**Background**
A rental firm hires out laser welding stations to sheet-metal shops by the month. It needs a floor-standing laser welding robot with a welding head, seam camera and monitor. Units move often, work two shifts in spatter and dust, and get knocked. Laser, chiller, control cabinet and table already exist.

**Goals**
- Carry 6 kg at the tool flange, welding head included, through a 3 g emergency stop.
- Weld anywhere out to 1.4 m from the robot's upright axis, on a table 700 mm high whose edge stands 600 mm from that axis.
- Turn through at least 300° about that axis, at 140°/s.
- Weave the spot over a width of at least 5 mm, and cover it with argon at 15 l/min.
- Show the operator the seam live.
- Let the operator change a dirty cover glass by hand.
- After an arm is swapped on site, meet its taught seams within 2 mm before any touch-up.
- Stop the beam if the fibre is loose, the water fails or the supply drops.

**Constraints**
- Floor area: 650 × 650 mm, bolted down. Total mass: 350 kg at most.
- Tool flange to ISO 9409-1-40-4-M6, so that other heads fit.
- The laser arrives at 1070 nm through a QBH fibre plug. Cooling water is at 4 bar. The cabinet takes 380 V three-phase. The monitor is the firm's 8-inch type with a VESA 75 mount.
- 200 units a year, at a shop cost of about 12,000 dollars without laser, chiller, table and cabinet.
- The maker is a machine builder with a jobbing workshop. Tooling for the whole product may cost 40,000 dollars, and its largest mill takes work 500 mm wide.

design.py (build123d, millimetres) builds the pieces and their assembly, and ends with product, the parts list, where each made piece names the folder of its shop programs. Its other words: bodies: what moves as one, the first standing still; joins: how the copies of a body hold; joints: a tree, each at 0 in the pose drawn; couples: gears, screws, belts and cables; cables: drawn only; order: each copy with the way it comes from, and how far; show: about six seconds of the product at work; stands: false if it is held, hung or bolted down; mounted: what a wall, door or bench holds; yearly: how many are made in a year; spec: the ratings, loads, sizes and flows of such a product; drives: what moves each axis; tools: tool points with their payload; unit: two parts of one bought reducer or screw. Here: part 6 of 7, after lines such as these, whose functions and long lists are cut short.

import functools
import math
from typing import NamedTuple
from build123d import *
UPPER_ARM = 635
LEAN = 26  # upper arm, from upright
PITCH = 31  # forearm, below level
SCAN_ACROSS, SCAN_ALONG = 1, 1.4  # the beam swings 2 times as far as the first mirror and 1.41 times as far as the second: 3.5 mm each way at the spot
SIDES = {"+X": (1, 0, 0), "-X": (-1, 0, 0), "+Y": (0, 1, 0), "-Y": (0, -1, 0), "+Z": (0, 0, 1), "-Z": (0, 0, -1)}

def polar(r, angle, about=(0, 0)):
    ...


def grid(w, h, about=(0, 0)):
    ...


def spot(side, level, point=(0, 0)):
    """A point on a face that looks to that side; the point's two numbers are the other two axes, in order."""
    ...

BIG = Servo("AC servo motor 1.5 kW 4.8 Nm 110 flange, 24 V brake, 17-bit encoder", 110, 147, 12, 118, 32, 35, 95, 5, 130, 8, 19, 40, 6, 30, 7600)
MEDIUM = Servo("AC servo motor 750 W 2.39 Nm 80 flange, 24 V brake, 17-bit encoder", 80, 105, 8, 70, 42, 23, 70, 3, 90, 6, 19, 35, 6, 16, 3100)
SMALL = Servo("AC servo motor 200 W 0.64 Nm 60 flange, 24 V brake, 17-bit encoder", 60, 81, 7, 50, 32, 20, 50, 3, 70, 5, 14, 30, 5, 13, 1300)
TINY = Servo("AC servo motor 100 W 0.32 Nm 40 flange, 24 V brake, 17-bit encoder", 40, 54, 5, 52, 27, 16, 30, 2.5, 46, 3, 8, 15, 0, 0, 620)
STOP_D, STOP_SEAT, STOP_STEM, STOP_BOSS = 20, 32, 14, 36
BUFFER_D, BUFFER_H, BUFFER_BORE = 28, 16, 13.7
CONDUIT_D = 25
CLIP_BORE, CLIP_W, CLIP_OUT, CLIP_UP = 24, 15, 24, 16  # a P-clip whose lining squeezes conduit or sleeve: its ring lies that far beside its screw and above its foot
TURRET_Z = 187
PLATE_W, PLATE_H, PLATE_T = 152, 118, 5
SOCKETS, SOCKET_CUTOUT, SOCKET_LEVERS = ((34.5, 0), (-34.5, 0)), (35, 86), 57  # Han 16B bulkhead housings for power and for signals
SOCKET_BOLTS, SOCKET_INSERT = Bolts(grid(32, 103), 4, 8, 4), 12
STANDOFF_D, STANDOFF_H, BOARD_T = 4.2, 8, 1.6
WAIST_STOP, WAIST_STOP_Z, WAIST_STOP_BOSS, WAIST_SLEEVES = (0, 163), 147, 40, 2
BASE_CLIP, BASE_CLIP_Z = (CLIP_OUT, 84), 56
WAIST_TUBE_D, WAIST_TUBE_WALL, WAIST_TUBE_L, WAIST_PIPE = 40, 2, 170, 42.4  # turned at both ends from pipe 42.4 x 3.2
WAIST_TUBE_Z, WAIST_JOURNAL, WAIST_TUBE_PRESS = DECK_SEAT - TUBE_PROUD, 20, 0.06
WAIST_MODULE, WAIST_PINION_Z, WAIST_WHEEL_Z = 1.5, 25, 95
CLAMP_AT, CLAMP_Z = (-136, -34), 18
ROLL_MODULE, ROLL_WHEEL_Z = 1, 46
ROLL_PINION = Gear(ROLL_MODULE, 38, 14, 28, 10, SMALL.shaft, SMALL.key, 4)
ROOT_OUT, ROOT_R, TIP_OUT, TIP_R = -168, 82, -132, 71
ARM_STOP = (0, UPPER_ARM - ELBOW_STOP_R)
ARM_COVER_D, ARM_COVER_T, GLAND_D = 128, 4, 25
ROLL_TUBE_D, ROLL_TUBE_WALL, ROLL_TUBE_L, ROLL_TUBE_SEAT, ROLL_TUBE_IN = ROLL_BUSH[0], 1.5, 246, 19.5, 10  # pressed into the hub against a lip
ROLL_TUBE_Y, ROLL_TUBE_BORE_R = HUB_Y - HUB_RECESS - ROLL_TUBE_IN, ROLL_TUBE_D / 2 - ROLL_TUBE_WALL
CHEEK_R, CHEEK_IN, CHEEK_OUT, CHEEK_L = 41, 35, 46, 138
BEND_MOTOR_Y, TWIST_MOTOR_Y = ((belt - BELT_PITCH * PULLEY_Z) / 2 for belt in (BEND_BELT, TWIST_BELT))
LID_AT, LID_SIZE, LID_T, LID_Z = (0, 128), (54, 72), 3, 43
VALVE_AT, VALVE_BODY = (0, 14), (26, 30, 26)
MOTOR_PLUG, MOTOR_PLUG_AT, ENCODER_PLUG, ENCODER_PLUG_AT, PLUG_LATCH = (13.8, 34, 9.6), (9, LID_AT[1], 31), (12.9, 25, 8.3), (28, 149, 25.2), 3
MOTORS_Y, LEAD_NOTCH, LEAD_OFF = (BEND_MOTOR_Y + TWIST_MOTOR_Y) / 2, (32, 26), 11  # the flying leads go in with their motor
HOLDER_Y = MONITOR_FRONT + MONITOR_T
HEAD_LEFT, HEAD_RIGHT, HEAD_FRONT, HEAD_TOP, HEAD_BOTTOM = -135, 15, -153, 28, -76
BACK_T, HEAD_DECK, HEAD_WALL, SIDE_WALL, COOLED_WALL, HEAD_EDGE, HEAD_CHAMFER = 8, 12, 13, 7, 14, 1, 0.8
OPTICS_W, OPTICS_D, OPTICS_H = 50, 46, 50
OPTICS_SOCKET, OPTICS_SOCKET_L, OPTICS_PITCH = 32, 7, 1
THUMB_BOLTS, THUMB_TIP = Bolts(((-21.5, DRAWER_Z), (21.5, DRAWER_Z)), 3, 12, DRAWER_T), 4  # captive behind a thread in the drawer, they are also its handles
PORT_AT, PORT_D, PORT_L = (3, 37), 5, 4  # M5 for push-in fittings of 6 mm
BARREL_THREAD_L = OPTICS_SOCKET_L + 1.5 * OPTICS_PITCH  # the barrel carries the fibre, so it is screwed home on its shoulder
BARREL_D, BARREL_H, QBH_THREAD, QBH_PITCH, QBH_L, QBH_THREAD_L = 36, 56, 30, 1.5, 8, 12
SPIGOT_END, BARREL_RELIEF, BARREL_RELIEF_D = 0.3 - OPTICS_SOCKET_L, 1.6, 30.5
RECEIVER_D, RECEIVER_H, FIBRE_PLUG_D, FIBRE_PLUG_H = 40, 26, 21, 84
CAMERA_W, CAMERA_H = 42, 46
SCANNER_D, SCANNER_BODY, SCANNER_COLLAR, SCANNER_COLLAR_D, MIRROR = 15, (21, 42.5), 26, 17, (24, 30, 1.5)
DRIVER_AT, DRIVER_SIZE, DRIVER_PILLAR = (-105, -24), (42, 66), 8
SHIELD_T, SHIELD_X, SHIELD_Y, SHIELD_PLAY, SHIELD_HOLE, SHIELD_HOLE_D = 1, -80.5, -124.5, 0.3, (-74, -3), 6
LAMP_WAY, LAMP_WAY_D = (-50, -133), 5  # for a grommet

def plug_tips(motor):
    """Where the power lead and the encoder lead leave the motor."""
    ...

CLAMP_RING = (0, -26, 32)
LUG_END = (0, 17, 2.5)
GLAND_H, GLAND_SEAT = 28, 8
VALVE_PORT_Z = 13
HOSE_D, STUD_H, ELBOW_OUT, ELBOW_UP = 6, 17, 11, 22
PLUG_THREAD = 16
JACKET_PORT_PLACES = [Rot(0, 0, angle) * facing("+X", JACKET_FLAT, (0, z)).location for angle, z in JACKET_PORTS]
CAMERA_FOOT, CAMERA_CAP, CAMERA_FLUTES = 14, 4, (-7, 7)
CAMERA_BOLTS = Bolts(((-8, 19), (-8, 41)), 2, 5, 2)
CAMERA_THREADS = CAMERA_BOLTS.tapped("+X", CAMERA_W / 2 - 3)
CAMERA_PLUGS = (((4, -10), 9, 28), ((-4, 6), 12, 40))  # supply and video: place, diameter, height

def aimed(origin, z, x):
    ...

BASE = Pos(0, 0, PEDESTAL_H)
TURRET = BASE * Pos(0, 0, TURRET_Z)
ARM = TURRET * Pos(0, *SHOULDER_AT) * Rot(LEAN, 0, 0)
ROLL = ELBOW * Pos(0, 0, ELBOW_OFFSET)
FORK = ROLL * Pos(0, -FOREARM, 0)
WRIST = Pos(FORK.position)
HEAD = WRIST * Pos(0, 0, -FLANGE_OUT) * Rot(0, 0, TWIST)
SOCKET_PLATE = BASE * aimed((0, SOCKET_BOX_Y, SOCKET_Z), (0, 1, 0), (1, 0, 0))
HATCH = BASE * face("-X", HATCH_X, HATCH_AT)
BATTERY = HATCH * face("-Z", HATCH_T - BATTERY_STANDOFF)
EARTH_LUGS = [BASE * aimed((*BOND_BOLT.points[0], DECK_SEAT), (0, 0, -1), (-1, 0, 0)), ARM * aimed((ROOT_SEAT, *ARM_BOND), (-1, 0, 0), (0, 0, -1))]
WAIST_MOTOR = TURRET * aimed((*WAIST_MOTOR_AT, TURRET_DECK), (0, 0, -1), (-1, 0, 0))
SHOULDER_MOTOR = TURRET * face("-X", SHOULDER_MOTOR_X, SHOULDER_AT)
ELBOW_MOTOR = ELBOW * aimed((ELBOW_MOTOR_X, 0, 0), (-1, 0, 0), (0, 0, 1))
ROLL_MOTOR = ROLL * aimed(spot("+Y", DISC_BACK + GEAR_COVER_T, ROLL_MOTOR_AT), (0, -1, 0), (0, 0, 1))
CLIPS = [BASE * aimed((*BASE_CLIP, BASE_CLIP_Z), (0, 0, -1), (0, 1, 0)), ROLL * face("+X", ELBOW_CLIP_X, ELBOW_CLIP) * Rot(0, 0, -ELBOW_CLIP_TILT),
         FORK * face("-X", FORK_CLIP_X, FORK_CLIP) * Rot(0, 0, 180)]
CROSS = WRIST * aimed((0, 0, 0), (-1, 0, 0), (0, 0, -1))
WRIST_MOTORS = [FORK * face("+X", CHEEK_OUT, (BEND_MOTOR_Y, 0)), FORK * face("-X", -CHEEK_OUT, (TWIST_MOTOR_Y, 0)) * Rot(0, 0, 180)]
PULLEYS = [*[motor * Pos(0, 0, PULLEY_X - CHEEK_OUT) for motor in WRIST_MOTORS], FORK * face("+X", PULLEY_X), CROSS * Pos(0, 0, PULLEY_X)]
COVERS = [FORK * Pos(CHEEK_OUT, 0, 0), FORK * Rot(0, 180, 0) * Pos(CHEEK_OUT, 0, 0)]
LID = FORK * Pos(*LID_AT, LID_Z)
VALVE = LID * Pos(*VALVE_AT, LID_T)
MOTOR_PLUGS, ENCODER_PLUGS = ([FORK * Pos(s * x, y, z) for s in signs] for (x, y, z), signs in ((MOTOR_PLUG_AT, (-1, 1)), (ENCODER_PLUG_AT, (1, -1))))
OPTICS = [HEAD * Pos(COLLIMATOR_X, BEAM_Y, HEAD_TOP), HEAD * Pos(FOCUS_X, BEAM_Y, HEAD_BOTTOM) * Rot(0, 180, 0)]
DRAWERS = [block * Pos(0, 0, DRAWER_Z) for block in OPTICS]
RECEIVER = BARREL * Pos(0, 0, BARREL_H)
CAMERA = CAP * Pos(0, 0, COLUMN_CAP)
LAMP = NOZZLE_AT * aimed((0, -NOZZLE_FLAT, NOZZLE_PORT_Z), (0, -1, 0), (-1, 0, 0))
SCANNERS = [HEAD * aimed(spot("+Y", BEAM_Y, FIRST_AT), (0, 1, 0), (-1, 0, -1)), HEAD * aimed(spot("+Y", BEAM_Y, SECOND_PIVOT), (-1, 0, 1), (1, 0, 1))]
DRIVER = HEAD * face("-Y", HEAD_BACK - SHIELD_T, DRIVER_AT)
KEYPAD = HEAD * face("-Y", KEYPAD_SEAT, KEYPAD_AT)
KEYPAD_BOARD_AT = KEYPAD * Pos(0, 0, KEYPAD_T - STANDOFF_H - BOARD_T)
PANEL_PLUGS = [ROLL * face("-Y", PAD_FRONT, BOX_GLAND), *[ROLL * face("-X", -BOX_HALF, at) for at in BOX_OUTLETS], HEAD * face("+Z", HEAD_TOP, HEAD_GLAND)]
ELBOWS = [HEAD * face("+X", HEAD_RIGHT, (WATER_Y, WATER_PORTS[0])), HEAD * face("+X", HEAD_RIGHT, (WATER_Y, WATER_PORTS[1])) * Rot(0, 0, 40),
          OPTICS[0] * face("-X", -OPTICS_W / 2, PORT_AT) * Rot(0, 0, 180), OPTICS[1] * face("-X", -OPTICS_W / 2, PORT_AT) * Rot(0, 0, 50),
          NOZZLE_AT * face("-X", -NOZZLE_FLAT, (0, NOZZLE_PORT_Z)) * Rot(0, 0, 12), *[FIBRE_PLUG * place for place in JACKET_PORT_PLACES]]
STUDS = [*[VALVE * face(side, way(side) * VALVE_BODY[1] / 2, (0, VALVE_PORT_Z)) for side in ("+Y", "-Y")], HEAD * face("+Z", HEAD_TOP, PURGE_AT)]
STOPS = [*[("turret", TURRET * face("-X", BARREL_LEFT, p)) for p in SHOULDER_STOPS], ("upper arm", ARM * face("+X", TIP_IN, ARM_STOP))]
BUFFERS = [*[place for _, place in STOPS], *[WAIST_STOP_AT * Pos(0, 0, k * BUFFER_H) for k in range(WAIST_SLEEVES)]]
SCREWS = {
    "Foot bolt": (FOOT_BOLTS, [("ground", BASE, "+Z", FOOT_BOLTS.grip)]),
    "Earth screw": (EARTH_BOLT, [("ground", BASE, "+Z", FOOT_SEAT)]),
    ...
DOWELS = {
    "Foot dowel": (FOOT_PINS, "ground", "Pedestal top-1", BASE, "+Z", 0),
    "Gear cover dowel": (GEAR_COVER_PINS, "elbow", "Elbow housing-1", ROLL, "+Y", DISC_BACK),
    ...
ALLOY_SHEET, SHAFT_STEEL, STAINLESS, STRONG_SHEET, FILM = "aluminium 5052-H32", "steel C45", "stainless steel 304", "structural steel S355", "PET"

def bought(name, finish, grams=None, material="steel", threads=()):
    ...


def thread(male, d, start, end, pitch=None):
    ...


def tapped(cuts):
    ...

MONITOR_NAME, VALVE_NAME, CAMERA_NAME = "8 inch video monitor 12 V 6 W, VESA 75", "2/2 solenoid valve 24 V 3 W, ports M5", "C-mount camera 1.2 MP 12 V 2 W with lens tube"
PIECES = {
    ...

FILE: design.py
    "Thumb screw": bought("captive knurled thumb screw M3 x 12", "chrome", 5, threads=[thread(True, 3, (0, 0, THUMB_TIP - THUMB_BOLTS.length), (0, 0, -THUMB_BOLTS.length))]),
    "Fibre socket": bought("QBH fibre receiver with interlock contacts", "stainless steel", 150, STAINLESS, [thread(True, QBH_THREAD, (0, 0, 0), (0, 0, -QBH_L), QBH_PITCH), thread(False, PLUG_THREAD, (0, 0, RECEIVER_H), (0, 0, 2))]),
    "Fibre plug": bought("water-cooled QBH fibre plug with spring guard, ports M5", "stainless steel", 230, STAINLESS, [thread(True, PLUG_THREAD, (0, 0, 0), (0, 0, -22)), *[
        thread(False, PORT_D, place.position, (place * Pos(0, 0, -PORT_L - 0.5)).position) for place in JACKET_PORT_PLACES]]),
    "Camera": bought(CAMERA_NAME, "black plastic", 110, "aluminium", tapped(CAMERA_THREADS)), "Camera shell": bought(CAMERA_NAME, "#d8283c paint", 38, "aluminium"),
    "Camera screw": bought("low head socket screw M2 x 5", "zinc steel", 0.2, threads=[thread(True, CAMERA_BOLTS.size, (0, 0, 0), (0, 0, -CAMERA_BOLTS.length))]),
    "Lamp": bought("blue LED spot lamp 24 V 3 W", "#12957c plastic", 22, "aluminium"),
}
PIECES["Collimator barrel"]["threads"] = [thread(False, QBH_THREAD, (0, 0, BARREL_H), (0, 0, BARREL_H - QBH_THREAD_L), QBH_PITCH),
                                          thread(True, OPTICS_SOCKET, (0, 0, -BARREL_RELIEF), (0, 0, SPIGOT_END), OPTICS_PITCH)]
PIECES["Collimator block"]["threads"] = [thread(False, OPTICS_SOCKET, (0, 0, OPTICS_H), (0, 0, OPTICS_H - BARREL_THREAD_L), OPTICS_PITCH)]


def one(*names, k=1):
    return [f"{name}-{k}" for name in names]


def some(name, first, last):
    return [f"{name}-{k}" for k in range(first, last + 1)]


def used(name, use):
    count = len(SCREWS[name][0].points)
    return some(name, use * count + 1, (use + 1) * count)


def set_of(name):
    return some(name, 1, len(DOWELS[name][0].points))


def fixed_parts(motor, k=1):
    return one(f"{motor} stator", f"{motor} brake", f"{motor} encoder", k=k)


def whole_motor(motor, k=1):
    return fixed_parts(motor, k) + one(f"{motor} rotor", k=k)


def bearing(size, k):
    return one(f"Bearing {size} inner ring", f"Bearing {size} outer ring", k=k)


BODIES = {
    "ground": ["Floor plate-1"],
    "turret": [*one("Turret", "Stop dog", "Waist reducer case", "Waist reducer seal", "Waist O-ring", "Waist tube seal", "Eye bolt", "Conduit clamp", "Clamp nut", "Shoulder reducer case", "Shoulder reducer seal", "Shoulder O-ring"),
               "Bearing 6810 outer ring-1", *fixed_parts("Big motor", 1), *fixed_parts("Big motor", 2), *some("Big motor O-ring", 1, 2)],
    "waist input": one("Waist reducer centre gear", "Waist wheel", "Bearing 6810 inner ring"),
    "waist rotor": one("Big motor rotor", "Waist pinion"),
    "shoulder rotor": ["Big motor rotor-2", "Shoulder reducer input-1"],
    "upper arm": [*one("Upper arm", "Shoulder reducer carrier", "Elbow reducer carrier"), *some("Arm cover", 1, 2), *some("Conduit gland", 1, 2), *some("Gland nut", 1, 2), "Earth lug-2"],
    "elbow": [*one("Elbow housing", "Elbow reducer case", "Elbow reducer seal", "Elbow O-ring", "Roll reducer case", "Nose ring", "Roll seal", "Gear cover", "Roll bush", "Bearing 6805 outer ring", "Elbow motor O-ring",
                   "Roll shaft seal", "Gear cover O-ring", "Roll motor O-ring", "Elbow box", "Box lid", "Monitor holder", "Monitor", "Monitor screen"), *fixed_parts("Elbow motor"), *fixed_parts("Roll motor"),
              "Harness clip-2", *some("Clinch nut", 1, 2), *some("Panel plug", 1, 3), *some("Panel nut", 1, 3)],
    "elbow rotor": one("Elbow motor rotor", "Elbow reducer input"),
    "roll input": one("Roll shaft", "Roll wave generator", "Bearing 6805 inner ring"),
    "roll rotor": one("Roll motor rotor", "Roll pinion"),
    "forearm": [*one("Forearm tube", "Roll flexspline", "Forearm hub", "Roll tube", "Fork", "Fork lid", "Gas valve", "Gas valve coil", "Bend belt", "Twist belt", "Bend reducer case", "Support cap"),
                *one("Roll tube grommet", "Bend bearing outer ring"), "Bearing 6805 outer ring-2", "Harness clip-3", *fixed_parts("Wrist motor", 1), *fixed_parts("Wrist motor", 2),
                *[c for name in ("Fork cover", "Name plate", "Motor plate", "Push-in stud", "Wrist motor plug", "Wrist encoder plug") for c in some(name, 1, 2)]],
    "bend rotor": one("Wrist motor rotor", "Pulley"),
    "twist rotor": one("Wrist motor rotor", "Pulley", k=2),
    "bend input": ["Bend wave generator-1", "Pulley-3", *some("Bend bearing inner ring", 1, 2)],
    "wrist": [*one("Wrist body", "Wrist lid", "Bend flexspline", "Bevel sleeve", "Twist reducer case", "Wrist lid O-ring", "Sleeve O-ring", "Bearing 6201 outer ring"),
              "Bend bearing outer ring-2", "Bearing 6805 inner ring-2", *some("Bearing 688 outer ring", 1, 2)],
    "cross shaft": ["Cross shaft-1", "Mitre gear-1", "Pulley-4", *some("Bearing 688 inner ring", 1, 2)],
    "twist input": ["Twist wave generator-1", "Mitre gear-2", "Bearing 6201 inner ring-1"],
    "head": [*one("Tool flange", "Twist flexspline", "Dowel", "Head bracket", "Adapter plate", "Back plate", "Head box", "First mount", "Second mount", "Mirror driver", "Keypad panel", "Keypad board", "Display",
                  "Collimating lens", "Focus lens", "Collimator barrel", "Fibre socket", "Fibre plug", "Camera column", "Camera", "Camera shell", "Nozzle", "Lamp", "Blanking plug",
                  "Collimator block", "Optics block", "Column cap", "Camera filter", "Filter O-ring", "Back plate O-ring", "Beam shield", "Shield grommet", "Lamp grommet",
                  "Keypad O-ring", "Keypad spacer", "Keypad overlay"),
             *[c for name in ("Scanner", "Drawer", "Cover glass", "Glass seal", "Lens O-ring", "Camera screw") for c in some(name, 1, 2)],
             *some("Key", 1, 5), *some("Thumb screw", 1, 4), *some("Push-in elbow", 1, len(ELBOWS)), *some("Blind standoff", 1, 4), "Panel plug-4", "Push-in stud-3"],
    "first mirror": ["Scanner mirror-1"],
    "second mirror": ["Scanner mirror-2"],
}
for stop_k, (stop_body, _) in enumerate(STOPS):
    BODIES[stop_body] += one("Stop pin", "Buffer", k=stop_k + 1)
for dowel_name, (_, dowel_body, *_) in DOWELS.items():
    BODIES[dowel_body] += set_of(dowel_name)
for screw_name, (_, screw_uses) in SCREWS.items():
    for screw_use, (screw_body, *_) in enumerate(screw_uses):
        BODIES[screw_body] += used(screw_name, screw_use)


def point(frame, at=(0, 0, 0)):
    return [round(v, 4) for v in (frame * Pos(*at)).position]


def toward(frame, side):
    direction = Vector(SIDES.get(side, side)).normalized()
    return [round(v, 7) for v in (frame * Pos(direction)).position - frame.position]


def hinge(name, on, moves, frame, side, limits=None):
    return {"name": name, "type": "hinge", "on": on, "moves": moves, "at": point(frame), "axis": toward(frame, side), **({"range": list(limits)} if limits else {})}


def spinner(name, on, frame, side):
    return hinge(name, on, name, frame, side)


def put(copies, frame=BASE, side="+Z", travel=60):
    return {"put": [copies] if isinstance(copies, str) else copies, "from": toward(frame, side), "travel": travel}


def first(copies):
    return {"put": [copies] if isinstance(copies, str) else copies}


def screwed(name, use=0):
    bolts, uses = SCREWS[name]
    return put(used(name, use), uses[use][1], uses[use][2], bolts.length + 4)


def screwed_from_the_side(name):
    """Screws between two flanges of the forearm come in radially, then go home along their axes."""
    bolts, ((_, frame, side, _),) = SCREWS[name]
    return [{"put": [copy], "path": [[(bolts.length + 2) * v for v in toward(frame, side)], [40 * v for v in toward(frame, (*p, 0))]]} for copy, p in zip(used(name, 0), bolts.points)]


def group(name, *steps):
    return {"group": name, "steps": list(steps)}


def dowelled(name):
    pins, _, _, frame, side, _ = DOWELS[name]
    return put(set_of(name), frame, side, pins.length)


def stopped(k):
    place = STOPS[k][1]
    return [put(f"Stop pin-{k + 1}", place, "+Z", STOP_SEAT + 5), put(f"Buffer-{k + 1}", place, "+Z", BUFFER_H + 5)]


def clipped(k):
    return [put(f"Harness clip-{k + 1}", CLIPS[k], "+Z", 10), screwed("Clip screw", k)]


def greased(name):
    return [screwed(f"{name} grease plug", use) for use in (0, 1)]


def stowed(k):
    """An encoder's plug goes down through the fork's window, then back and aside."""
    aside_by = Vector(point(LID, (0, 0, ENCODER_PLUG_AT[2] - LID_Z))) - ENCODER_PLUGS[k].position
    return {"put": [f"Wrist encoder plug-{k + 1}"], "path": [[round(v, 4) for v in aside_by], [30 * v for v in toward(LID, "+Z")]]}


def cycloid(name, third):
    return one(*[f"{name} reducer {part}" for part in ("case", "carrier", "seal", third)])


def strain_wave(name):
    return one(f"{name} reducer case", f"{name} flexspline", f"{name} wave generator")


def wrist_drive(k):
    motor = WRIST_MOTORS[k]
    return [group(f"wrist motor {k + 1}", first(f"Motor plate-{k + 1}"), put(whole_motor("Wrist motor", k + 1), motor, "-Z", 30), screwed("Wrist motor screw", k),
                  put(f"Pulley-{k + 1}", motor, "+Z", 20), screwed("Pulley set screw", k)),
            put(f"@wrist motor {k + 1}", motor, "+Z", 110), screwed("Motor plate screw", k),
            put(f"Pulley-{k + 3}", PULLEYS[k + 2], "+Z", 20), screwed("Pulley set screw", k + 2),
            {"put": [("Bend belt-1", "Twist belt-1")[k]], "in_place": "wound"},  # an endless belt: it is slipped over the pulley as that goes on, and tensioned by the motor plate
            put(f"Fork cover-{k + 1}", COVERS[k], "+X", 30), screwed("Fork cover screw", k), put(f"Name plate-{k + 1}", COVERS[k], "+X", 10), screwed("Name plate screw", k)]


def optics(k):
    block, drawer = OPTICS[k], DRAWERS[k]
    return [group(f"lens {k + 1}", first(("Collimator block-1", "Optics block-1")[k]), put(("Collimating lens-1", "Focus lens-1")[k], block, "-Z", 10), put(f"Lens O-ring-{k + 1}", block, "-Z", 10)),
            put(f"@lens {k + 1}", block, "+Z", 30), screwed("Optics block screw", k),
            group(f"drawer {k + 1}", first(f"Drawer-{k + 1}"), put(f"Cover glass-{k + 1}", drawer, "-Z", 10), put(f"Glass seal-{k + 1}", drawer, "-Z", 10)),
            put(f"@drawer {k + 1}", drawer, "-Y", 50), put(some("Thumb screw", 2 * k + 1, 2 * k + 2), drawer, "-Y", 16),
            put(("Collimator barrel-1", "Nozzle-1")[k], block, "+Z", 15)]


def arm_cover(k):
    return [group(f"arm cover {k + 1}", first(f"Arm cover-{k + 1}"), put(f"Conduit gland-{k + 1}", ARM, "-X", 20), put(f"Gland nut-{k + 1}", ARM, "+X", 12)),
            put(f"@arm cover {k + 1}", ARM, "-X", 20), screwed("Arm cover screw", k)]


ORDER = [
    first("Floor plate-1"), put("Pedestal column-1"), put(some("Pedestal rib", 1, 4)), put("Pedestal top-1"), dowelled("Foot dowel"),
    group("base and turret",
          first("Base-1"), screwed("Waist outlet plug"), put("Waist tube-1", travel=100), put("Deck O-ring-1", travel=160),
          put("Waist stop pin-1"), *[put(f"Buffer-{k + 1}") for k in range(len(STOPS), len(BUFFERS))],
          group("turret",
                first("Turret-1"), put("Stop dog-1", TURRET, "-Z", 20), screwed("Stop dog screw"),
                group("waist reducer", first(cycloid("Waist", "centre gear")), put("Waist O-ring-1"), put("Waist wheel-1"), screwed("Wheel set screw"), put(bearing(6810, 1), travel=12)),
                put("@waist reducer", TURRET, "-Z", 70), screwed("Waist case screw")),
          put("@turret", travel=160), screwed("Waist carrier screw"), put("Waist tube grommet-2", BASE, "-Z", 10),
          put("Earth lug-1", BASE, "-Z", 10), screwed("Bond screw"), *clipped(0)),
    put("@base and turret"), put(some("Foot washer", 1, 4), travel=20), screwed("Foot bolt"), screwed("Earth screw"),
    group("socket plate", first("Socket plate-1"), put(one("Power socket", "Signal socket"), SOCKET_PLATE, "+Z", 20), screwed("Socket screw", 0), screwed("Socket screw", 1)),
    put("@socket plate", BASE, "+Y", 40), screwed("Socket plate screw"),
    group("battery lid",
          first("Battery lid-1"), put(some("Standoff", 1, 4), HATCH, "+Z", 12),
          group("battery", first("Battery board-1"), put("Cell holder-1", BATTERY, "+Z", 10)), put("@battery", BATTERY, "+Z", 10), screwed("Battery board screw"), put("Encoder cell-1", BATTERY, "+Z", 15)),
    put("@battery lid", HATCH, "+Z", 35), screwed("Battery lid screw"),
    put("Waist tube seal-1", travel=30), put("Waist tube grommet-1", travel=10), screwed("Waist grease plug"),
    group("waist motor", first(whole_motor("Big motor", 1)), put("Waist pinion-1", BASE, "-Z", 45), screwed("Waist pinion set screw")),
    put("Big motor O-ring-1", travel=10), put("@waist motor"), screwed("Big motor screw", 0), put("Eye bolt-1", travel=20),
    screwed("Clamp screw"), put("Conduit clamp-1", travel=25), put("Clamp nut-1", travel=12),
    put("Shoulder O-ring-1", TURRET, "-X", 10), put(cycloid("Shoulder", "input"), TURRET, "-X", 70), screwed("Shoulder case screw"), *stopped(0), *stopped(1),
    put("Big motor O-ring-2", TURRET, "+X", 70), put(whole_motor("Big motor", 2), TURRET, "+X", 120), screwed("Big motor screw", 1),
    put("Shoulder input screw-1", TURRET, "-X", 70), screwed("Carrier plug", 0), *greased("Shoulder"),
    group("upper arm", first("Upper arm-1"), *stopped(2)), put("@upper arm", ARM, "-X", 40), screwed("Shoulder carrier screw"), put("Earth lug-2", ARM, "-X", 70), screwed("Bond screw", 1), *arm_cover(0),
    group("elbow",
          first("Elbow housing-1"), put("Elbow O-ring-1", ROLL, "-X", 30), put(cycloid("Elbow", "input"), ROLL, "-X", 130), screwed("Elbow case screw"),
          put("Elbow motor O-ring-1", ROLL, "+X", 50), put(whole_motor("Elbow motor"), ROLL, "+X", 50), screwed("Elbow motor screw"), *clipped(1),
          put("Elbow input screw-1", ROLL, "-X", 120), screwed("Carrier plug", 1), *greased("Elbow"),
          put(strain_wave("Roll"), ROLL, "-Y", 50), screwed("Roll case screw"), dowelled("Nose ring dowel"), put("Nose ring-1", ROLL, "-Y", 50), screwed("Nose ring screw"), put("Roll seal-1", ROLL, "-Y", 20),
          put("Roll shaft seal-1", ROLL, "+Y", 35), group("roll shaft", first("Roll shaft-1"), put(bearing(6805, 1), ROLL, "+Y", 12)), put("@roll shaft", ROLL, "+Y", 170),
          put("Roll shaft set screw-1", ROLL, "-X", 60), screwed("Key way plug"), screwed("Roll outlet plug"), dowelled("Gear cover dowel"),
          group("gear cover", first("Gear cover-1"), put("Roll bush-1", ROLL, "-Y", 15), put("Gear cover O-ring-1", ROLL, "-Y", 6), screwed("Roll grease plug")),
          put("@gear cover", ROLL, "+Y", 20), screwed("Gear cover screw"),
          group("roll motor", first(whole_motor("Roll motor")), put("Roll pinion-1", ROLL, "-Y", 35), screwed("Roll pinion set screw")),
          put("Roll motor O-ring-1", ROLL, "+Y", 6), put("@roll motor", ROLL, "+Y", 40), screwed("Roll motor screw"),
          group("hub", first("Forearm hub-1"), put("Roll tube-1", ROLL, "+Y", 20), dowelled("Hub dowel")), put("@hub", ROLL, "-Y", 260), screwed("Hub screw"), put("Roll tube grommet-1", ROLL, "+Y", 10)),
    put("@elbow", ARM, "+X", 40), screwed("Elbow carrier screw"), *arm_cover(1),
    put("Forearm tube-1", ROLL, "-Y", 20), *screwed_from_the_side("Forearm screw"),
    group("wrist",
          first("Fork-1"), dowelled("Fork dowel"), group("wrist body", first("Wrist body-1"), dowelled("Bend dowel")), put("@wrist body", FORK, "-Y", 110), screwed("Wrist grease plug"),
          put([*strain_wave("Bend"), *some("Bend bearing inner ring", 1, 2), *some("Bend bearing outer ring", 1, 2)], FORK, "+X", 40), screwed("Cheek screw", 0), screwed("Wrist body screw"),
          group("twist reducer", first(strain_wave("Twist")), put(bearing(6201, 1), WRIST, "+Z", 30), put("Mitre gear-2", WRIST, "+Z", 20), screwed("Mitre set screw", 1)),
          put("@twist reducer", WRIST, "-Z", 70), screwed("Twist case screw"),
          group("bevel sleeve", first("Bevel sleeve-1"), put(bearing(688, 1), CROSS, "-Z", 10), put(bearing(688, 2), CROSS, "+Z", 10), put("Cross shaft-1", CROSS, "+Z", 45),
                put("Mitre gear-1", CROSS, "-Z", 20), screwed("Mitre set screw", 0)),
          put("Sleeve O-ring-1", CROSS, "+Z", 25), put("@bevel sleeve", CROSS, "+Z", 50), screwed("Sleeve screw"),
          group("support", first("Support cap-1"), put(bearing(6805, 2), CROSS, "-Z", 12)), put("@support", CROSS, "+Z", 30), screwed("Cheek screw", 1),
          put("Wrist lid O-ring-1", WRIST, "+Z", 5), put("Wrist lid-1", WRIST, "+Z", 10), screwed("Wrist lid screw"), put("Tool flange-1", WRIST, "-Z", 10), screwed("Tool flange screw"),
          *wrist_drive(0), *wrist_drive(1)),
    put("@wrist", FORK, "-Y", 20), *screwed_from_the_side("Fork screw"), *clipped(2),
    stowed(0), stowed(1), put(some("Wrist motor plug", 1, 2), LID, "+Z", 30),
    group("valve", first("Fork lid-1"), put(one("Gas valve", "Gas valve coil"), LID, "+Z", 10), screwed("Valve screw"),
          put("Push-in stud-1", LID, "+Y", 10), put("Push-in stud-2", LID, "-Y", 10)),
    put("@valve", LID, "+Z", 25), screwed("Fork lid screw"),
    group("box", first("Elbow box-1"), put(some("Clinch nut", 1, 2), ROLL, "-Z", 5),
          put("Panel plug-1", ROLL, "-Y", 12), put("Panel nut-1", ROLL, "+Y", 10), put(some("Panel plug", 2, 3), ROLL, "-X", 12), put(some("Panel nut", 2, 3), ROLL, "+X", 10)),
    put("@box", ROLL, "+Z", 20), screwed("Box screw"), put("Box lid-1", ROLL, "+Z", 30), screwed("Box lid screw"),
    put("Monitor holder-1", ROLL, "-X", 5), screwed("Holder screw"), put(one("Monitor", "Monitor screen"), ROLL, "-Y", 10), screwed("Monitor screw"),
    group("head",
          first("Head box-1"), screwed("Water plug"), screwed("Side plug"), put("Lamp grommet-1", HEAD, "-Z", 10), dowelled("Back plate dowel"), put("Back plate O-ring-1", HEAD, "+Y", 10),
          group("scanners", first("Back plate-1"),
                *[step for k, mount in enumerate(("First mount", "Second mount")) for step in (
                    group(mount.lower(), first(f"{mount}-1"), dowelled(f"{mount} dowel"), put(one("Scanner", "Scanner mirror", k=k + 1), SCANNERS[k], "-Z", 50), screwed("Scanner set screw", k)),
                    put(f"@{mount.lower()}", HEAD, "-Y", 70), screwed(f"{mount} screw"))],
                group("shield", first("Beam shield-1"), put("Shield grommet-1", HEAD, "-X", 5)), put("@shield", HEAD, "-Y", 70), put("Mirror driver-1", HEAD, "-Y", 70), screwed("Driver screw")),
          put("@scanners", HEAD, "+Y", 70), screwed("Back plate screw"), *optics(0), *optics(1), screwed("Optics set screw"),
          group("column", first("Camera column-1"), put("Camera filter-1", HEAD, "-Z", 10), put("Filter O-ring-1", HEAD, "-Z", 10)),
          put("@column", travel=10), screwed("Column screw"), put("Column cap-1", travel=10), screwed("Column cap screw"),
          put("Fibre socket-1", travel=15), put(one("Camera", "Camera shell"), travel=15), put(some("Camera screw", 1, 2), CAMERA, "+X", 8), screwed("Camera set screw"),
          put("Lamp-1", HEAD, "-Y", 10), screwed("Lamp screw"), put(["Panel plug-4", "Push-in stud-3"], travel=15),
          put("Push-in elbow-5", ELBOWS[4], "+Z", 8), put("Blanking plug-1", ELBOWS[4], "+Y", 15), *[put(f"Push-in elbow-{k + 1}", ELBOWS[k], "+Z", 8) for k in range(4)],
          group("bracket", first("Head bracket-1"), put("Dowel-1", travel=15), dowelled("Adapter dowel"), put("Adapter plate-1", HEAD, "-Y", 10), screwed("Adapter screw"), dowelled("Head dowel")),
          put("@bracket", HEAD, "+Y", 20), screwed("Head screw"),
          group("keypad", first("Keypad panel-1"), put(some("Blind standoff", 1, 4), KEYPAD, "+Z", 12),
                group("keypad board", first("Keypad board-1"), put([*some("Key", 1, 5), "Display-1"], KEYPAD, "+Z", 10)),
                put("@keypad board", KEYPAD, "-Z", 15), screwed("Keypad board screw")),
          put("Keypad O-ring-1", KEYPAD, "+Z", 10), put("@keypad", KEYPAD, "+Z", 20), screwed("Keypad screw"), put("Keypad spacer-1", KEYPAD, "+Z", 5), put("Keypad overlay-1", KEYPAD, "+Z", 5)),
    put("@head", HEAD, "-Z", 10), screwed("Bracket screw"), put("Fibre plug-1", travel=45), *[put(f"Push-in elbow-{k + 1}", ELBOWS[k], "+Z", 8) for k in (5, 6)],
]


def run(body, frame, *points):
    """Points of a cable on one body; a second triple on a point is the way that the cable runs there."""
    return [(body, point(frame, p[:3]), toward(frame, p[3:]) if p[3:] else None) for p in points]


def cable(d, finish, *runs):
    stations = [station for stretch in runs for station in stretch]
    places = [Vector(at) for _, at, _ in stations]
    legs = [b - a for a, b in zip(places, places[1:])]
    ways = [legs[0], *[a.normalized() * b.length + b.normalized() * a.length for a, b in zip(legs, legs[1:])], legs[-1]]
    return {"d": d, "finish": finish, "through": [[body, at, given or [round(v, 4) for v in free.normalized()]] for (body, at, given), free in zip(stations, ways)]}


def plug(body, frame, motor, k):
    """The end of a cable in a motor's power plug (0) or encoder plug (1)."""
    return run(body, frame, (*plug_tips(motor)[k], 0, -1, 0))


COIL_AT, COIL_R, COIL_LANE = (152, 46), 30, 9

def from_socket(k, lane, x, y):
    """From the power socket (0) or the signal socket (1) once round a coil, which lets the socket plate come out by 180,
    then through the clip under the deck and up the waist tube, at that place in it"""
    u, v = (CLIP_BORE / (WAIST_TUBE_D - 2 * WAIST_TUBE_WALL) * w for w in (x, y))
    start, shift = SOCKETS[k][0] + COIL_LANE * lane, math.copysign(3 * COIL_LANE, SOCKETS[k][0])
    coil = [(start - shift * n / 4, *polar(COIL_R, 90 * n + 90, COIL_AT), 0, *polar(1, 90 * n + 180)) for n in range(5)]
    return [*run("ground", SOCKET_PLATE, (start, 0, PLATE_T - SOCKET_INSERT, 0, 0, -1)),
            *run("ground", BASE, *coil, (u, BASE_CLIP[1], BASE_CLIP_Z - CLIP_UP + v, 0, -1, 0), (x, y, WAIST_TUBE_Z, 0, 0, 1)),
            *run("turret", TURRET, (x, y, WAIST_TUBE_Z + WAIST_TUBE_L - TURRET_Z, 0, 0, 1))]


def aside(points, shift):
    return [(p[0] + shift[0], p[1] + shift[1], p[2] + shift[2], *p[3:]) for p in points]


def shoulder_loop(y=0):
    return [*run("turret", TURRET, *aside([(CLAMP_AT[0] + 16, CLAMP_AT[1] + CLAMP_RING[1], CLAMP_Z + CLAMP_RING[2], -1, 0, 0), (-162, -61, 50), (-212, -76, 48), (-243, -112, 88), (-242, -164, 164)], (0, y, 0))),
            *run("upper arm", ARM, (ROOT_OUT - ARM_COVER_T - GLAND_H, y, 0, 1, 0, 0))]


CONDUIT_END = 14  # past its clip


def elbow_loop(y=0):
    return [*run("upper arm", ARM, (TIP_OUT - ARM_COVER_T - GLAND_H, y, UPPER_ARM, -1, 0, 0)),
            *run("elbow", ROLL, *aside([(-216, -15, -54), (-180, -51, 20), (-110, -60, 50), (-50, -59, 74), (0, -58, 86), (56, -54, 68), (100, -28, 30)], (0, y, 0))),
            *run("elbow", CLIPS[1], (0, y - CLIP_OUT, CLIP_UP, 1, 0, 0), (CONDUIT_END, y - CLIP_OUT, CLIP_UP, 1, 0, 0))]


def trunk(k, lane, x, y, side):
    """From a socket to the elbow: through the waist, the shoulder's conduit, the upper arm and the elbow's conduit."""
    return [from_socket(k, lane, x, y), run("turret", TURRET, (x - 30, y - 16, 109, -2, -1, 0)), shoulder_loop(side),
            run("upper arm", ARM, (ROOT_OUT + 2, side, 0, 1, 0, 0), (-132, side, 38, 0, 0, 1), (-120, 22 + side, 470), (-112, 33 + side, ARM_STOP[1]),
                (-110, 14 + side, UPPER_ARM - 30, 0, -1, 2), (TIP_OUT + 2, side, UPPER_ARM - 2, -5, 0, 2)),
            elbow_loop(side)]


def branch(x, up, fan=0):
    """A lead's start in the conduit's mouth."""
    return run("elbow", CLIPS[1], (CONDUIT_END, up - CLIP_OUT, CLIP_UP + x, 1, fan, 0))


def under_roll_motor(x, up):
    """From the conduit's mouth, close behind the housing, to its left side."""
    return [*branch(x, up), *run("elbow", ROLL, (84 + x, 92 + x, -76 + up), (0, 130 + x, -92 + up, -1, 0, 0))]


def at_plug(k, plug_k, end):
    """The front (-1) or the rear (1) of a wrist motor's plug for power (0) or encoder (1); the lead runs into it."""
    place, size = ((MOTOR_PLUGS, MOTOR_PLUG), (ENCODER_PLUGS, ENCODER_PLUG))[plug_k]
    return run("forearm", place[k], (0, end * size[1] / 2, 0, 0, -end, 0))


def wrist_lead(n, x, z):
    """Through the roll tube, in which it twists, to its plug under the fork's lid; two loose turns in the forearm let the plug come out through the window."""
    rear, (k, plug_k) = ROLL_TUBE_Y + ROLL_TUBE_L, ((1, 1), (0, 0), (1, 0), (0, 1))[n]
    turns = [spot("+Y", 440 - 25 * i, polar(20, 225 - 90 * n + 90 * i)) for i in range(9)]
    side = math.copysign(1, n - 1.5)
    last = [(22 * side, 190, 14)] if plug_k else [(9 * side, 180, 23), (9 * side, 160, 28)]
    return [under_roll_motor(x, 4 + z), run("elbow", ROLL, (-50 + z, 128 + x, -50), (-47 + x, 147, 6 + z), (-17 + x, 155, 11 + z), (x, rear + 4, z, 0, -1, 0)),
            run("forearm", ROLL, (x, ROLL_TUBE_Y - 2, z, 0, -1, 0)), run("forearm", FORK, *turns, *last), at_plug(k, plug_k, 1)]


def flying_lead(k, plug_k):
    """A wrist motor's own lead for power (0) or encoder (1), in a bight of about 100 to its plug"""
    s, (_, high, along) = 1 - 2 * k, plug_tips(TINY)[plug_k]
    x, y = s * (CHEEK_OUT + max(along, -80)), (BEND_MOTOR_Y + LEAD_OFF, TWIST_MOTOR_Y - LEAD_OFF)[k]
    bight = (([(22, 111, 23), (31, 98, 23), (21, 86, 23), (2, 86, 23), (-8, 98, 28)], [(-20, 123, 23), (-24, 105, 27), (-12, 92, 28), (3, 94, 29)]),
             ([(-30, 96, 23), (-12, 96, 22.5), (6, 104, 22.5), (23, 118, 26)], [(32, 118, 23), (16, 117, 22.5), (-2, 120, 22.5), (-20, 117, 28)]))[plug_k][k]
    return [run("forearm", FORK, (x, y, high + 2), *bight), at_plug(k, plug_k, -1)]


def outer_run():
    """The sleeve of the process lines, from the floor, where laser, chiller and gas join them, to its mouth above the head. It lies loose over the elbow, so the roll draws on its hanging slack.
    A clip on the fork takes its weight and its pull off the head."""
    loop = [(-81, 192, -58), (-134, 150, -138), (-232, 216, -255), (-244, 381, -252), (-174, 433, -152), (-117, 384, -67), (-89, 285, -2)]
    return [run("ground", Pos(), (-390, 430, 14, 0, -1, 0), (-340, 190, 50), (-290, 90, 380), (-250, 40, 640)),
            run("upper arm", ARM, (-150, 125, 200), (-125, 90, 380)),
            run("elbow", ROLL, (-135, 170, -120), (-100, 165, 50), (-66, 90, 158), (-53, 10, 188), (-60, -52, 179), (-60, -111, 147), (-62, -174, 98), (-66, -228, 62)),
            run("forearm", FORK, (-68, 439, 22), (-64, 361, -16)), run("forearm", CLIPS[2], (0, -CLIP_OUT, CLIP_UP, 1, 0, 0)), run("forearm", FORK, *loop, (-59, 208, 76)),
            run("head", HEAD, (-55, 72, 312), (-56, 22, 337, 0, -1, 0.3))]


def spiral_run():
    """The leads of camera and head in their spiral wrap, from the elbow box. They pass behind the sleeve and hang in a service bight beside the forearm"""
    bight = [(-62, 377, 45), (-47, 361, -3), (-45, 402, -57), (-80, 455, -111), (-113, 444, -149), (-124, 404, -161), (-103, 356, -134), (-57, 341, -76), (-44, 341, -9), (-53, 314, 30)]
    return [run("elbow", PANEL_PLUGS[0], (0, 0, 24, 0, 0, 1)), run("elbow", ROLL, (-18, -90, 140), (-36, -143, 113), (-44, -204, 100)),
            run("forearm", FORK, (-46, 444, 77), *bight, (-31, 266, 52), (6, 188, 62), (24, 135, 56), (22, 96, 74), (10, 58, 124)), run("head", HEAD, (-8, -43, 240), (-13, -78, 236, 0, -2, -1))]


def mouth(x, z):
    return run("head", HEAD, (-56 + x, 40, 333 + z, 0, -1, 0.25))


UNION_L, Y_STEM = 32, 20
UNIONS = [HEAD * aimed(at, along, (1, 0, 0)) for at, along in (
    ((-35, -14, 341), (0, -3, -1)), ((-22, -28, 327), (0, -1, -1)), ((-46, -70, 302), (0, -1, -3)), ((-32, -74, 300), (0, -1, -3)), ((59, -104, 150), (1, -2, -4)),
    ((-38, -66, 318), (0, -1, -3)), ((-93, -76, 226), (0, 0, -1)))]  # the third, fourth and sixth are the legs and the stem of one Y piece


def union(k, start=0, end=UNION_L):
    return run("head", UNIONS[k], (0, 0, start, 0, 0, 1), (0, 0, end, 0, 0, 1))


def into_elbow(k):
    return run("head", ELBOWS[k], (0, ELBOW_UP, ELBOW_OUT, 0, -1, 0), (0, 8, ELBOW_OUT, 0, -1, 0))


def camera_lead(k):
    (x, y), _, height = CAMERA_PLUGS[k]
    return run("head", CAMERA, (x, y, CAMERA_H + CAMERA_CAP + height, 0, 0, 1))


# Supply, all from the cabinet (380 V three-phase, 16 A), which fuses each rail, and whose two-channel stop circuit opens the drives' contactor, drops the brakes and opens both
# safety inputs of the laser:
#   motor rails, 220 V three-phase from one servo drive an axis: 6 A rated and 18 A for a second for axes 1 and 2, 4 A and 12 A for axis 3, 1.6 A and 5 A for 4 to 6;
#   24 V 4 A for the six brakes (one relay output each), the gas valve (output 1) and the head; 12 V 1 A for camera and monitor;
#   5 V 1 A from the drives for the encoders, and 3.6 V from the fused cell on the battery board for their turn counts.
# Power socket, 18 phases and 12 brake cores on 32 poles: a cable of 4 x 1.5 + 2 x 0.5 mm2 each to motor and brake 1 and 2, and the power trunk
#   (thin-walled PTFE cores, 0.5 mm2 for motor 3, 0.25 for the others, earth 1.5) to motors and brakes 3 to 6. Its earth contact is wired to the bond screws in base and upper arm,
#   and through each motor's earth core to the link that carries that motor; the screw on the foot takes the shop's bonding strap.
# Signal socket, 24 encoder cores and 14 others on 72 poles: a screened cable each to encoder 1 and 2, and the signal trunk for encoders 3 to 6 and the elbow box.
# The cell's pair is spliced to the six encoders' battery cores inside the base, under the clip, so it feeds them with the harness off. It is changed with the cabinet on
#   and the drives stopped, while their 5 V keep the counts.
# Wrist motors: three phases, earth and brake on a plug of 6 poles each, and the encoder's six cores and screen on one of 8.
# Elbow box, 12 cores on a plug of 17 poles (12 V, 24 V, valve, start and interlock, each with its return, and two spare): one plug to the monitor (12 V, video) and the valve, and one to
#   the camera (12 V, video) and the head. In the head the keypad board takes 24 V through a 1 A fuse and the start signal, switches the lamp and feeds the mirror driver,
#   which drives both scanners and reads their position detectors.
# The laser's interlock loop is wired, with no processor in it: laser, the chiller's flow switch, signal socket, elbow box, keypad board J5, the contacts of the fibre's plug,
#   relay K1, and back. K1's coil returns through the mirror driver's ready output alone, which the processor reads behind a diode and 100k: it can drop K1, but never hold it.
#   A loose fibre, a stalled mirror, no water, a dead supply or a broken core each stop the beam.
# Where a lead branches from a trunk or from the spiral wrap, it is drawn from the place where it leaves
LEAD, HOSE = "black rubber", "clear"
CABLES = [
    # The waist motor's leads run low beside it, under the upper arm at its rear stop, and rise to their plugs behind it
    cable(9, LEAD, from_socket(0, 1, 8, 8), run("turret", TURRET, (-32, 8, 124), (-97, 45, 120), (-126, 208, 118), (-65, 253, 134)), plug("turret", WAIST_MOTOR, BIG, 0)),
    cable(6, LEAD, from_socket(1, 0, -1, 13), run("turret", TURRET, (-32, 10, 107), (-88, 44, 103), (-85, 150, 120), (-60, 205, 165), (-42, 226, 220)), plug("turret", WAIST_MOTOR, BIG, 1)),
    cable(9, LEAD, from_socket(0, 0, 8, -8), run("turret", TURRET, (48, -32, 121), (105, -67, 72), (98, -128, 13)), plug("turret", SHOULDER_MOTOR, BIG, 0)),
    cable(6, LEAD, from_socket(1, 1, 13, 0), run("turret", TURRET, (48, -22, 108), (104, -76, 62), (142, -140, 36)), plug("turret", SHOULDER_MOTOR, BIG, 1)),
    cable(9, LEAD, *trunk(0, -1, -5, -9, -4.5)), cable(8, LEAD, *trunk(1, -1, -10, 3, 5)),
    cable(CONDUIT_D, LEAD, shoulder_loop(), run("upper arm", ARM, (ROOT_OUT - ARM_COVER_T - GLAND_SEAT, 0, 0, 1, 0, 0))),
    cable(CONDUIT_D, LEAD, run("upper arm", ARM, (TIP_OUT - ARM_COVER_T - GLAND_SEAT, 0, UPPER_ARM, -1, 0, 0)), elbow_loop()),
    cable(2.5, "red rubber", run("ground", BATTERY, (0, -32.5, BOARD_T + 6, 0, 0, 1)),
          run("ground", BASE, (-57, 148, 30), (-58, 122, 14), (-54, 88, 18), (-48, 72, 46), (-48, 92, 72), (-28, 108, 66), (-10, 102, 48)), from_socket(1, -1, -10, 3)[-3:-2]),  # its bight lets the lid come out by 150; it ends on the signal trunk
    cable(3.5, "#9ab82c plastic", run("ground", SOCKET_PLATE, (SOCKETS[0][0], -36, PLATE_T - SOCKET_INSERT, 0, 0, -1)), run("ground", BASE, (56, 160, 106), (60, 150, 50), (60, 126, 14), (64, 92, 22), (54, 86, 60), (30, 102, 76), (6, 86, 86)),
          run("ground", EARTH_LUGS[0], (*LUG_END, 0, -1, 0))),
    cable(3, "#9ab82c plastic", run("upper arm", ARM, (ROOT_OUT + 8, 0, -6, 1, 0, 0), (-140, -26, -18), (-124, -32, -28)), run("upper arm", EARTH_LUGS[1], (*LUG_END, 0, -1, 0))),
    cable(CONDUIT_D + 4, "black plastic", run("elbow", CLIPS[1], *[(x, -CLIP_OUT, CLIP_UP, 1, 0, 0) for x in (CLIP_W / 2 + 1, CONDUIT_END + 12)])),  # a heat-shrunk boot, in which the trunks part into their leads
    cable(6, LEAD, branch(-3, -2, 0.6), run("elbow", ROLL, (112, 81, -64, 0, 0, -1)), plug("elbow", ELBOW_MOTOR, MEDIUM, 0)),
    cable(5, LEAD, branch(4, -5), run("elbow", ROLL, (140, 86, -78)), plug("elbow", ELBOW_MOTOR, MEDIUM, 1)),
    cable(6, LEAD, under_roll_motor(-6, -4), run("elbow", ROLL, (-58, 138, -96), (-71, 149, -62)), plug("elbow", ROLL_MOTOR, SMALL, 0)),
    cable(5, LEAD, under_roll_motor(7, -4), run("elbow", ROLL, (-49, 171, -90), (-69, 198, -60)), plug("elbow", ROLL_MOTOR, SMALL, 1)),
    *[cable(4.5, LEAD, *wrist_lead(n, x, z)) for n, (x, z) in enumerate(grid(6, 6))],
    *[cable(4, LEAD, *flying_lead(k, plug_k)) for k in (0, 1) for plug_k in (0, 1)],
    cable(6, LEAD, under_roll_motor(-8, 2), run("elbow", ROLL, (-62, 120, -44), (-76, 104, 50), (-98, 58, 112)), run("elbow", PANEL_PLUGS[1], (0, 0, 24, 0, 0, -1))),
    cable(4, LEAD, run("elbow", PANEL_PLUGS[1], (0, 0, -9, 0, 0, -1)), run("elbow", ROLL, (-14, 26, 132), (-6, 14, 154)), run("elbow", PANEL_PLUGS[0], (0, 0, -9, 0, 0, 1))),
    cable(3, LEAD, run("elbow", PANEL_PLUGS[1], (0, 0, -9, 0, 0, -1)), run("elbow", ROLL, (-20, 27, 123)), run("elbow", PANEL_PLUGS[2], (0, 0, -9, 0, 0, 1))),
    cable(4, LEAD, run("elbow", PANEL_PLUGS[2], (0, 0, 24, 0, 0, 1)), run("elbow", ROLL, (-84, 30, 137), (-102, 34, 146), (-114, HOLDER_Y, 158, 0, -1, 0))),
    cable(11, "#d4d6da plastic", *spiral_run()),
    *[cable(4, LEAD, run("head", HEAD, (-13, -78, 236, 0, -2, -1)), [(body, at, [-v for v in on]) for body, at, on in camera_lead(k)]) for k in (0, 1)],
    cable(3, LEAD, run("elbow", PANEL_PLUGS[2], (0, 0, 24, 0, 0, 1)), run("elbow", ROLL, (-77, 28, 147), (-62, 26, 162), (-53, 2, 158), (-56, -34, 144), (-96, -92, 116), (-115, -170, 84)),
          run("forearm", FORK, (-114, 389, 40), (-106, 250, 32), (-84, 166, 48)), run("forearm", VALVE, (-VALVE_BODY[0] / 2 - 35, 0, VALVE_PORT_Z + 2, 1, 0, 0))),
    cable(4, "#d4d6da plastic", run("head", HEAD, (-8, -43, 240, -1, -1, -1), (-62, -66, 190), (-104, -94, 110)), run("head", PANEL_PLUGS[3], (0, 0, 24, 0, 0, -1))),
    *[cable(1.6, "#d4d6da plastic", run("head", RECEIVER, (-RECEIVER_D / 2, y, 6, -1, 0, 0), (-42, 2 + y, -22)), run("head", PANEL_PLUGS[3], (0, y, 24, 0, 0, -1))) for y in (-1, 1)],
    # The keypad's four leads each lie in a bight behind it, so that it comes out by 100 and is plugged or unplugged in the open.
    cable(3, LEAD, run("head", PANEL_PLUGS[3], (0, 0, -9, 0, 0, -1)), run("head", HEAD, (-121, -108, -30), (-114, -116, -56), (-100, -122, -50), (-108, -130, -18), (-102, -130, 6), (-86, -129, 4)),
          run("head", KEYPAD_BOARD_AT, (-23, 10, -6, 1, -1, 1))),
    cable(2.5, LEAD, run("head", PANEL_PLUGS[3], (0, 2, -9, 0, 0, -1)), run("head", HEAD, (-122, -98, -30), (-112, -98, -57), (-96, -102, -46), (-94, -114, -8), (-86, -129, 9, 1, 0, 0), (-48, -129, 9, 1, 0, 0), (-36, -129, -10)),
          run("head", KEYPAD_BOARD_AT, (16, -7, -6, 0, -1, 2))),
    cable(3, LEAD, run("head", KEYPAD_BOARD_AT, (-23, -8, -6, -1, -1, -1)), run("head", HEAD, (-92, -133, -46), (-112, -135, -52), (-123, -132, -28), (-121, -124, 2), (-104, -116, 8), (-102, -108, -16)),
          run("head", DRIVER, (0, 0, DRIVER_PILLAR + BOARD_T + 12, 0, 0, -1))),
    *[cable(2, "white plastic", run("head", DRIVER, (DRIVER_SIZE[0] / 2 - 4, 21 + s, DRIVER_PILLAR + BOARD_T + 1, 1, 0, 0)), run("head", HEAD, (SHIELD_X, SHIELD_HOLE[0], SHIELD_HOLE[1] + s, 1, 0, 0), via), run("head", SCANNERS[k], end))
      for k, s, via, end in ((0, -1.1, (-68, -84, -8), (-5, -5, SCANNER_COLLAR - 1.5, 1, 1, 0)), (1, 1.1, (-56, -82, 7), (0, 4, SCANNER_BODY[1], 0, -1, -1)))],
    cable(2.5, LEAD, run("head", KEYPAD_BOARD_AT, (3, -27, -6, 1, 0, -1)),
          run("head", HEAD, (-30, -130, -42), (-12, -131, -24), (-4, -132, -40), (-16, -134, -56), (-38, -133, -54), (*LAMP_WAY, HEAD_BOTTOM + HEAD_DECK, 0, 0, -1), (*LAMP_WAY, HEAD_BOTTOM - 2, 0, 0, -1), (-48, -134, -122)), run("head", LAMP, (-13, 4, 7.5, 1, 0, 0))),
    # Process lines: the grey sleeve holds the fibre, the cooling water out and back, which divides to the fibre's plug and the head box, and the purge air,
    # which divides to the upper optics and the head box. The shield gas runs beside it to the valve, enters under the lower cover glass and leaves with the beam through the nozzle's cone.
    # The fibre is 1340 long from the fork's clip to its plug, and needs 750 with bend and twist at their ends, which leaves its loop a radius of 90.
    # The camera's lead is 1370 from plug to plug, and needs 1150 with the roll at its end too; the gas hose is 515 from the valve, and needs 490.
    cable(CONDUIT_D, "#77797f fabric", *outer_run()),
    cable(9, "#e3c81e plastic", mouth(-4, -2), run("head", HEAD, (-60, -29, 332), (-63, -75, 328)), run("head", RECEIVER, (0, 0, RECEIVER_H + FIBRE_PLUG_H + 42.5, 0, 0, -1))),
    cable(HOSE_D, HOSE, mouth(7, 5), union(0), union(5, 0, Y_STEM)),
    cable(HOSE_D, HOSE, union(2), run("head", HEAD, (-46, -100, 238)), into_elbow(5)),
    cable(HOSE_D, HOSE, union(3), run("head", HEAD, (-10, -90, 215), (20, -84, 150), (27, -76, 70)), into_elbow(0)),
    cable(HOSE_D, HOSE, mouth(7, -3), union(1), run("head", HEAD, (0, -94, 250), (15, -112, 160), (20, -116, 80), (26, -110, 6)), into_elbow(1)),
    cable(HOSE_D, HOSE, union(1)[1:], run("head", HEAD, (-44, -84, 286), (-72, -90, 262)), into_elbow(6)),
    cable(HOSE_D, HOSE, mouth(-6, 6), run("head", HEAD, (-70, -26, 322), (-88, -68, 276)), union(6), run("head", HEAD, (-97, -92, 140)), into_elbow(2)),
    cable(HOSE_D, HOSE, union(6)[1:], run("head", HEAD, (-100, -96, 146), (-110, -126, 100)), run("head", STUDS[2], (0, 0, STUD_H, 0, 0, -1), (0, 0, 5, 0, 0, -1))),
    cable(HOSE_D, HOSE, run("forearm", STUDS[1], (0, 0, 5, 0, 0, 1)), run("forearm", FORK, (7, 48, 68), (27, -23, 101)), union(4), run("head", HEAD, (75, -148, 81), (71, -169, 40), (63, -176, -6), (44, -164, -56)), into_elbow(3)),
    # The hose to the valve hangs in a belly beside the forearm, which the roll takes up
    cable(HOSE_D, HOSE, run("elbow", ROLL, (-50, 10, 192, 1, -6, 0), (-42, -50, 184), (-44, -110, 150), (-54, -214, 92)),
          run("forearm", FORK, (-59, 455, 69), (-118, 426, -13), (-56, 273, 12)), run("forearm", STUDS[0], (0, 0, STUD_H, 0, 0, -1), (0, 0, 5, 0, 0, -1))),
    # Tape round the bundle and round the sleeve's mouth, and a tie on the elbow's conduit
    cable(34, "black plastic", run("elbow", ROLL, (-58, -166, 105), (-59, -182, 93))), cable(27, "black plastic", run("head", HEAD, (-56, 36, 333), (-56, 21, 337))),
    cable(28, "#55585c plastic", run("elbow", ROLL, (99, -29, 31), (101, -27, 28))),
    # Push-in unions hang in the hoses: a body and two release collets each.
    *[cable(d, finish, union(k, start, end)) for k in (0, 1, 4, 6) for d, finish, start, end in (
        (13, "black plastic", 3, UNION_L - 3), (14, "#2448c8 plastic", 0, 3), (14, "#2448c8 plastic", UNION_L - 3, UNION_L))],
    *[cable(d, finish, union(k, start, end)) for k in (2, 3) for d, finish, start, end in ((13, "black plastic", 0, UNION_L - 3), (14, "#2448c8 plastic", UNION_L - 3, UNION_L))],
    cable(13, "black plastic", union(5, 3, Y_STEM)), cable(14, "#2448c8 plastic", union(5, 0, 3)),
]
AXES = ("waist", "shoulder", "elbow", "roll", "bend", "twist")
SEAM = [
    (0, 1.9, 1.6, 0, -3.5, 0),
    (7.8, 6.2, -6, 1.4, 9.7, -7.2), (17.9, 9.5, -9.8, -12.9, 12.8, -14.5), (19.3, -4.9, 12.5, -17.7, -6.5, -10.3), (21.8, -16.9, 29.8, -23, -20.5, -17.7),
    (9.2, -20.5, 32.6, 0.2, -22, 0.9), (-4, -21, 33.3, 23, -19.3, 19.7), (-2.6, -8.5, 16.2, 18, -8.1, 3.9), (-2.8, 4.8, -3.7, 16.3, 8.2, 1.6)]
PARKED = (-45, -35, -55, -40, 20, 45)
SHOW = [
    *[{"move": {**dict(zip(AXES, pose)), "wobble across": SCAN_ACROSS * (-1) ** k, "wobble along": SCAN_ALONG * (-1) ** (k // 2)}, "seconds": 0.45, "steady": True} for k, pose in enumerate(SEAM)],
    {"move": dict(zip(AXES, PARKED)), "seconds": 1.3},
    {"move": dict.fromkeys((*AXES, "wobble across", "wobble along"), 0), "seconds": 1.3},
]


WAIST_SPUR, ROLL_SPUR = WAIST_WHEEL_Z / WAIST_PINION_Z, ROLL_WHEEL_Z / ROLL_PINION.count
SHUT = 180 - (90 - LEAN) - PITCH
BENT = 90 - PITCH

product = {
    "name": "Six-axis laser welding robot with wobble head, on its pedestal",
    "yearly": 200,
    "pieces": PIECES,
    "bodies": BODIES,

    "joins": [
        *[[a, b, "weld"] for a in ("Floor plate-1", "Pedestal top-1") for b in ("Pedestal column-1", *some("Pedestal rib", 1, 4))],  # MAG fillets
        *[["Pedestal column-1", rib, "weld"] for rib in some("Pedestal rib", 1, 4)],
        ["Waist tube-1", "Base-1", "press"], ["Roll tube-1", "Forearm hub-1", "press"],
        ["Keypad spacer-1", "Keypad panel-1", "glue"], ["Keypad overlay-1", "Keypad spacer-1", "glue"],
        *[[grommet, "Waist tube-1", "press"] for grommet in some("Waist tube grommet", 1, 2)], ["Roll tube grommet-1", "Roll tube-1", "press"],
        ["Shield grommet-1", "Beam shield-1", "press"], ["Lamp grommet-1", "Head box-1", "press"], *[[f"Glass seal-{k}", f"Drawer-{k}", "press"] for k in (1, 2)],
        ["Waist stop pin-1", "Base-1", "press"], *[[f"Stop pin-{k + 1}", piece, "press"] for k, piece in enumerate(("Turret-1", "Turret-1", "Upper arm-1"))],
        *[[f"Buffer-{k + 1}", pin, "press"] for k, pin in enumerate([*some("Stop pin", 1, len(STOPS)), *["Waist stop pin-1"] * WAIST_SLEEVES])],
        *[[dowel, piece, "press"] for name, (_, _, piece, *_) in DOWELS.items() for dowel in set_of(name)],
        ["Blanking plug-1", "Push-in elbow-5", "press"],  # the fitting's collet grips it
        ["Roll bush-1", "Gear cover-1", "press"],
        ["Waist tube seal-1", "Turret-1", "press"], ["Roll seal-1", "Nose ring-1", "press"], ["Roll shaft seal-1", "Elbow housing-1", "press"], ["Dowel-1", "Head bracket-1", "press"],
        ["Bearing 6805 inner ring-1", "Roll shaft-1", "press"], ["Bearing 6810 inner ring-1", "Waist reducer centre gear-1", "press"],  # their outer rings slide in their seats
        ["Bearing 6201 inner ring-1", "Twist wave generator-1", "press"], ["Bearing 6201 outer ring-1", "Wrist body-1", "glue"],  # retaining compound
        ["Bearing 6805 inner ring-2", "Bevel sleeve-1", "press"], ["Bearing 6805 outer ring-2", "Support cap-1", "press"],
        *[[ring_name, "Bevel sleeve-1", "press"] for ring_name in some("Bearing 688 outer ring", 1, 2)],
        # Self-clinching standoffs and nuts: the sheet flows into their undercuts, which aren't drawn
        *[[name, "Battery lid-1", "press"] for name in some("Standoff", 1, 4)], *[[name, "Keypad panel-1", "press"] for name in some("Blind standoff", 1, 4)],
        *[[name, "Elbow box-1", "press"] for name in some("Clinch nut", 1, 2)],
        ["Encoder cell-1", "Cell holder-1", "snap"], ["Cell holder-1", "Battery board-1", "solder"], *[[name, "Keypad board-1", "solder"] for name in (*some("Key", 1, 5), "Display-1")],
    ],
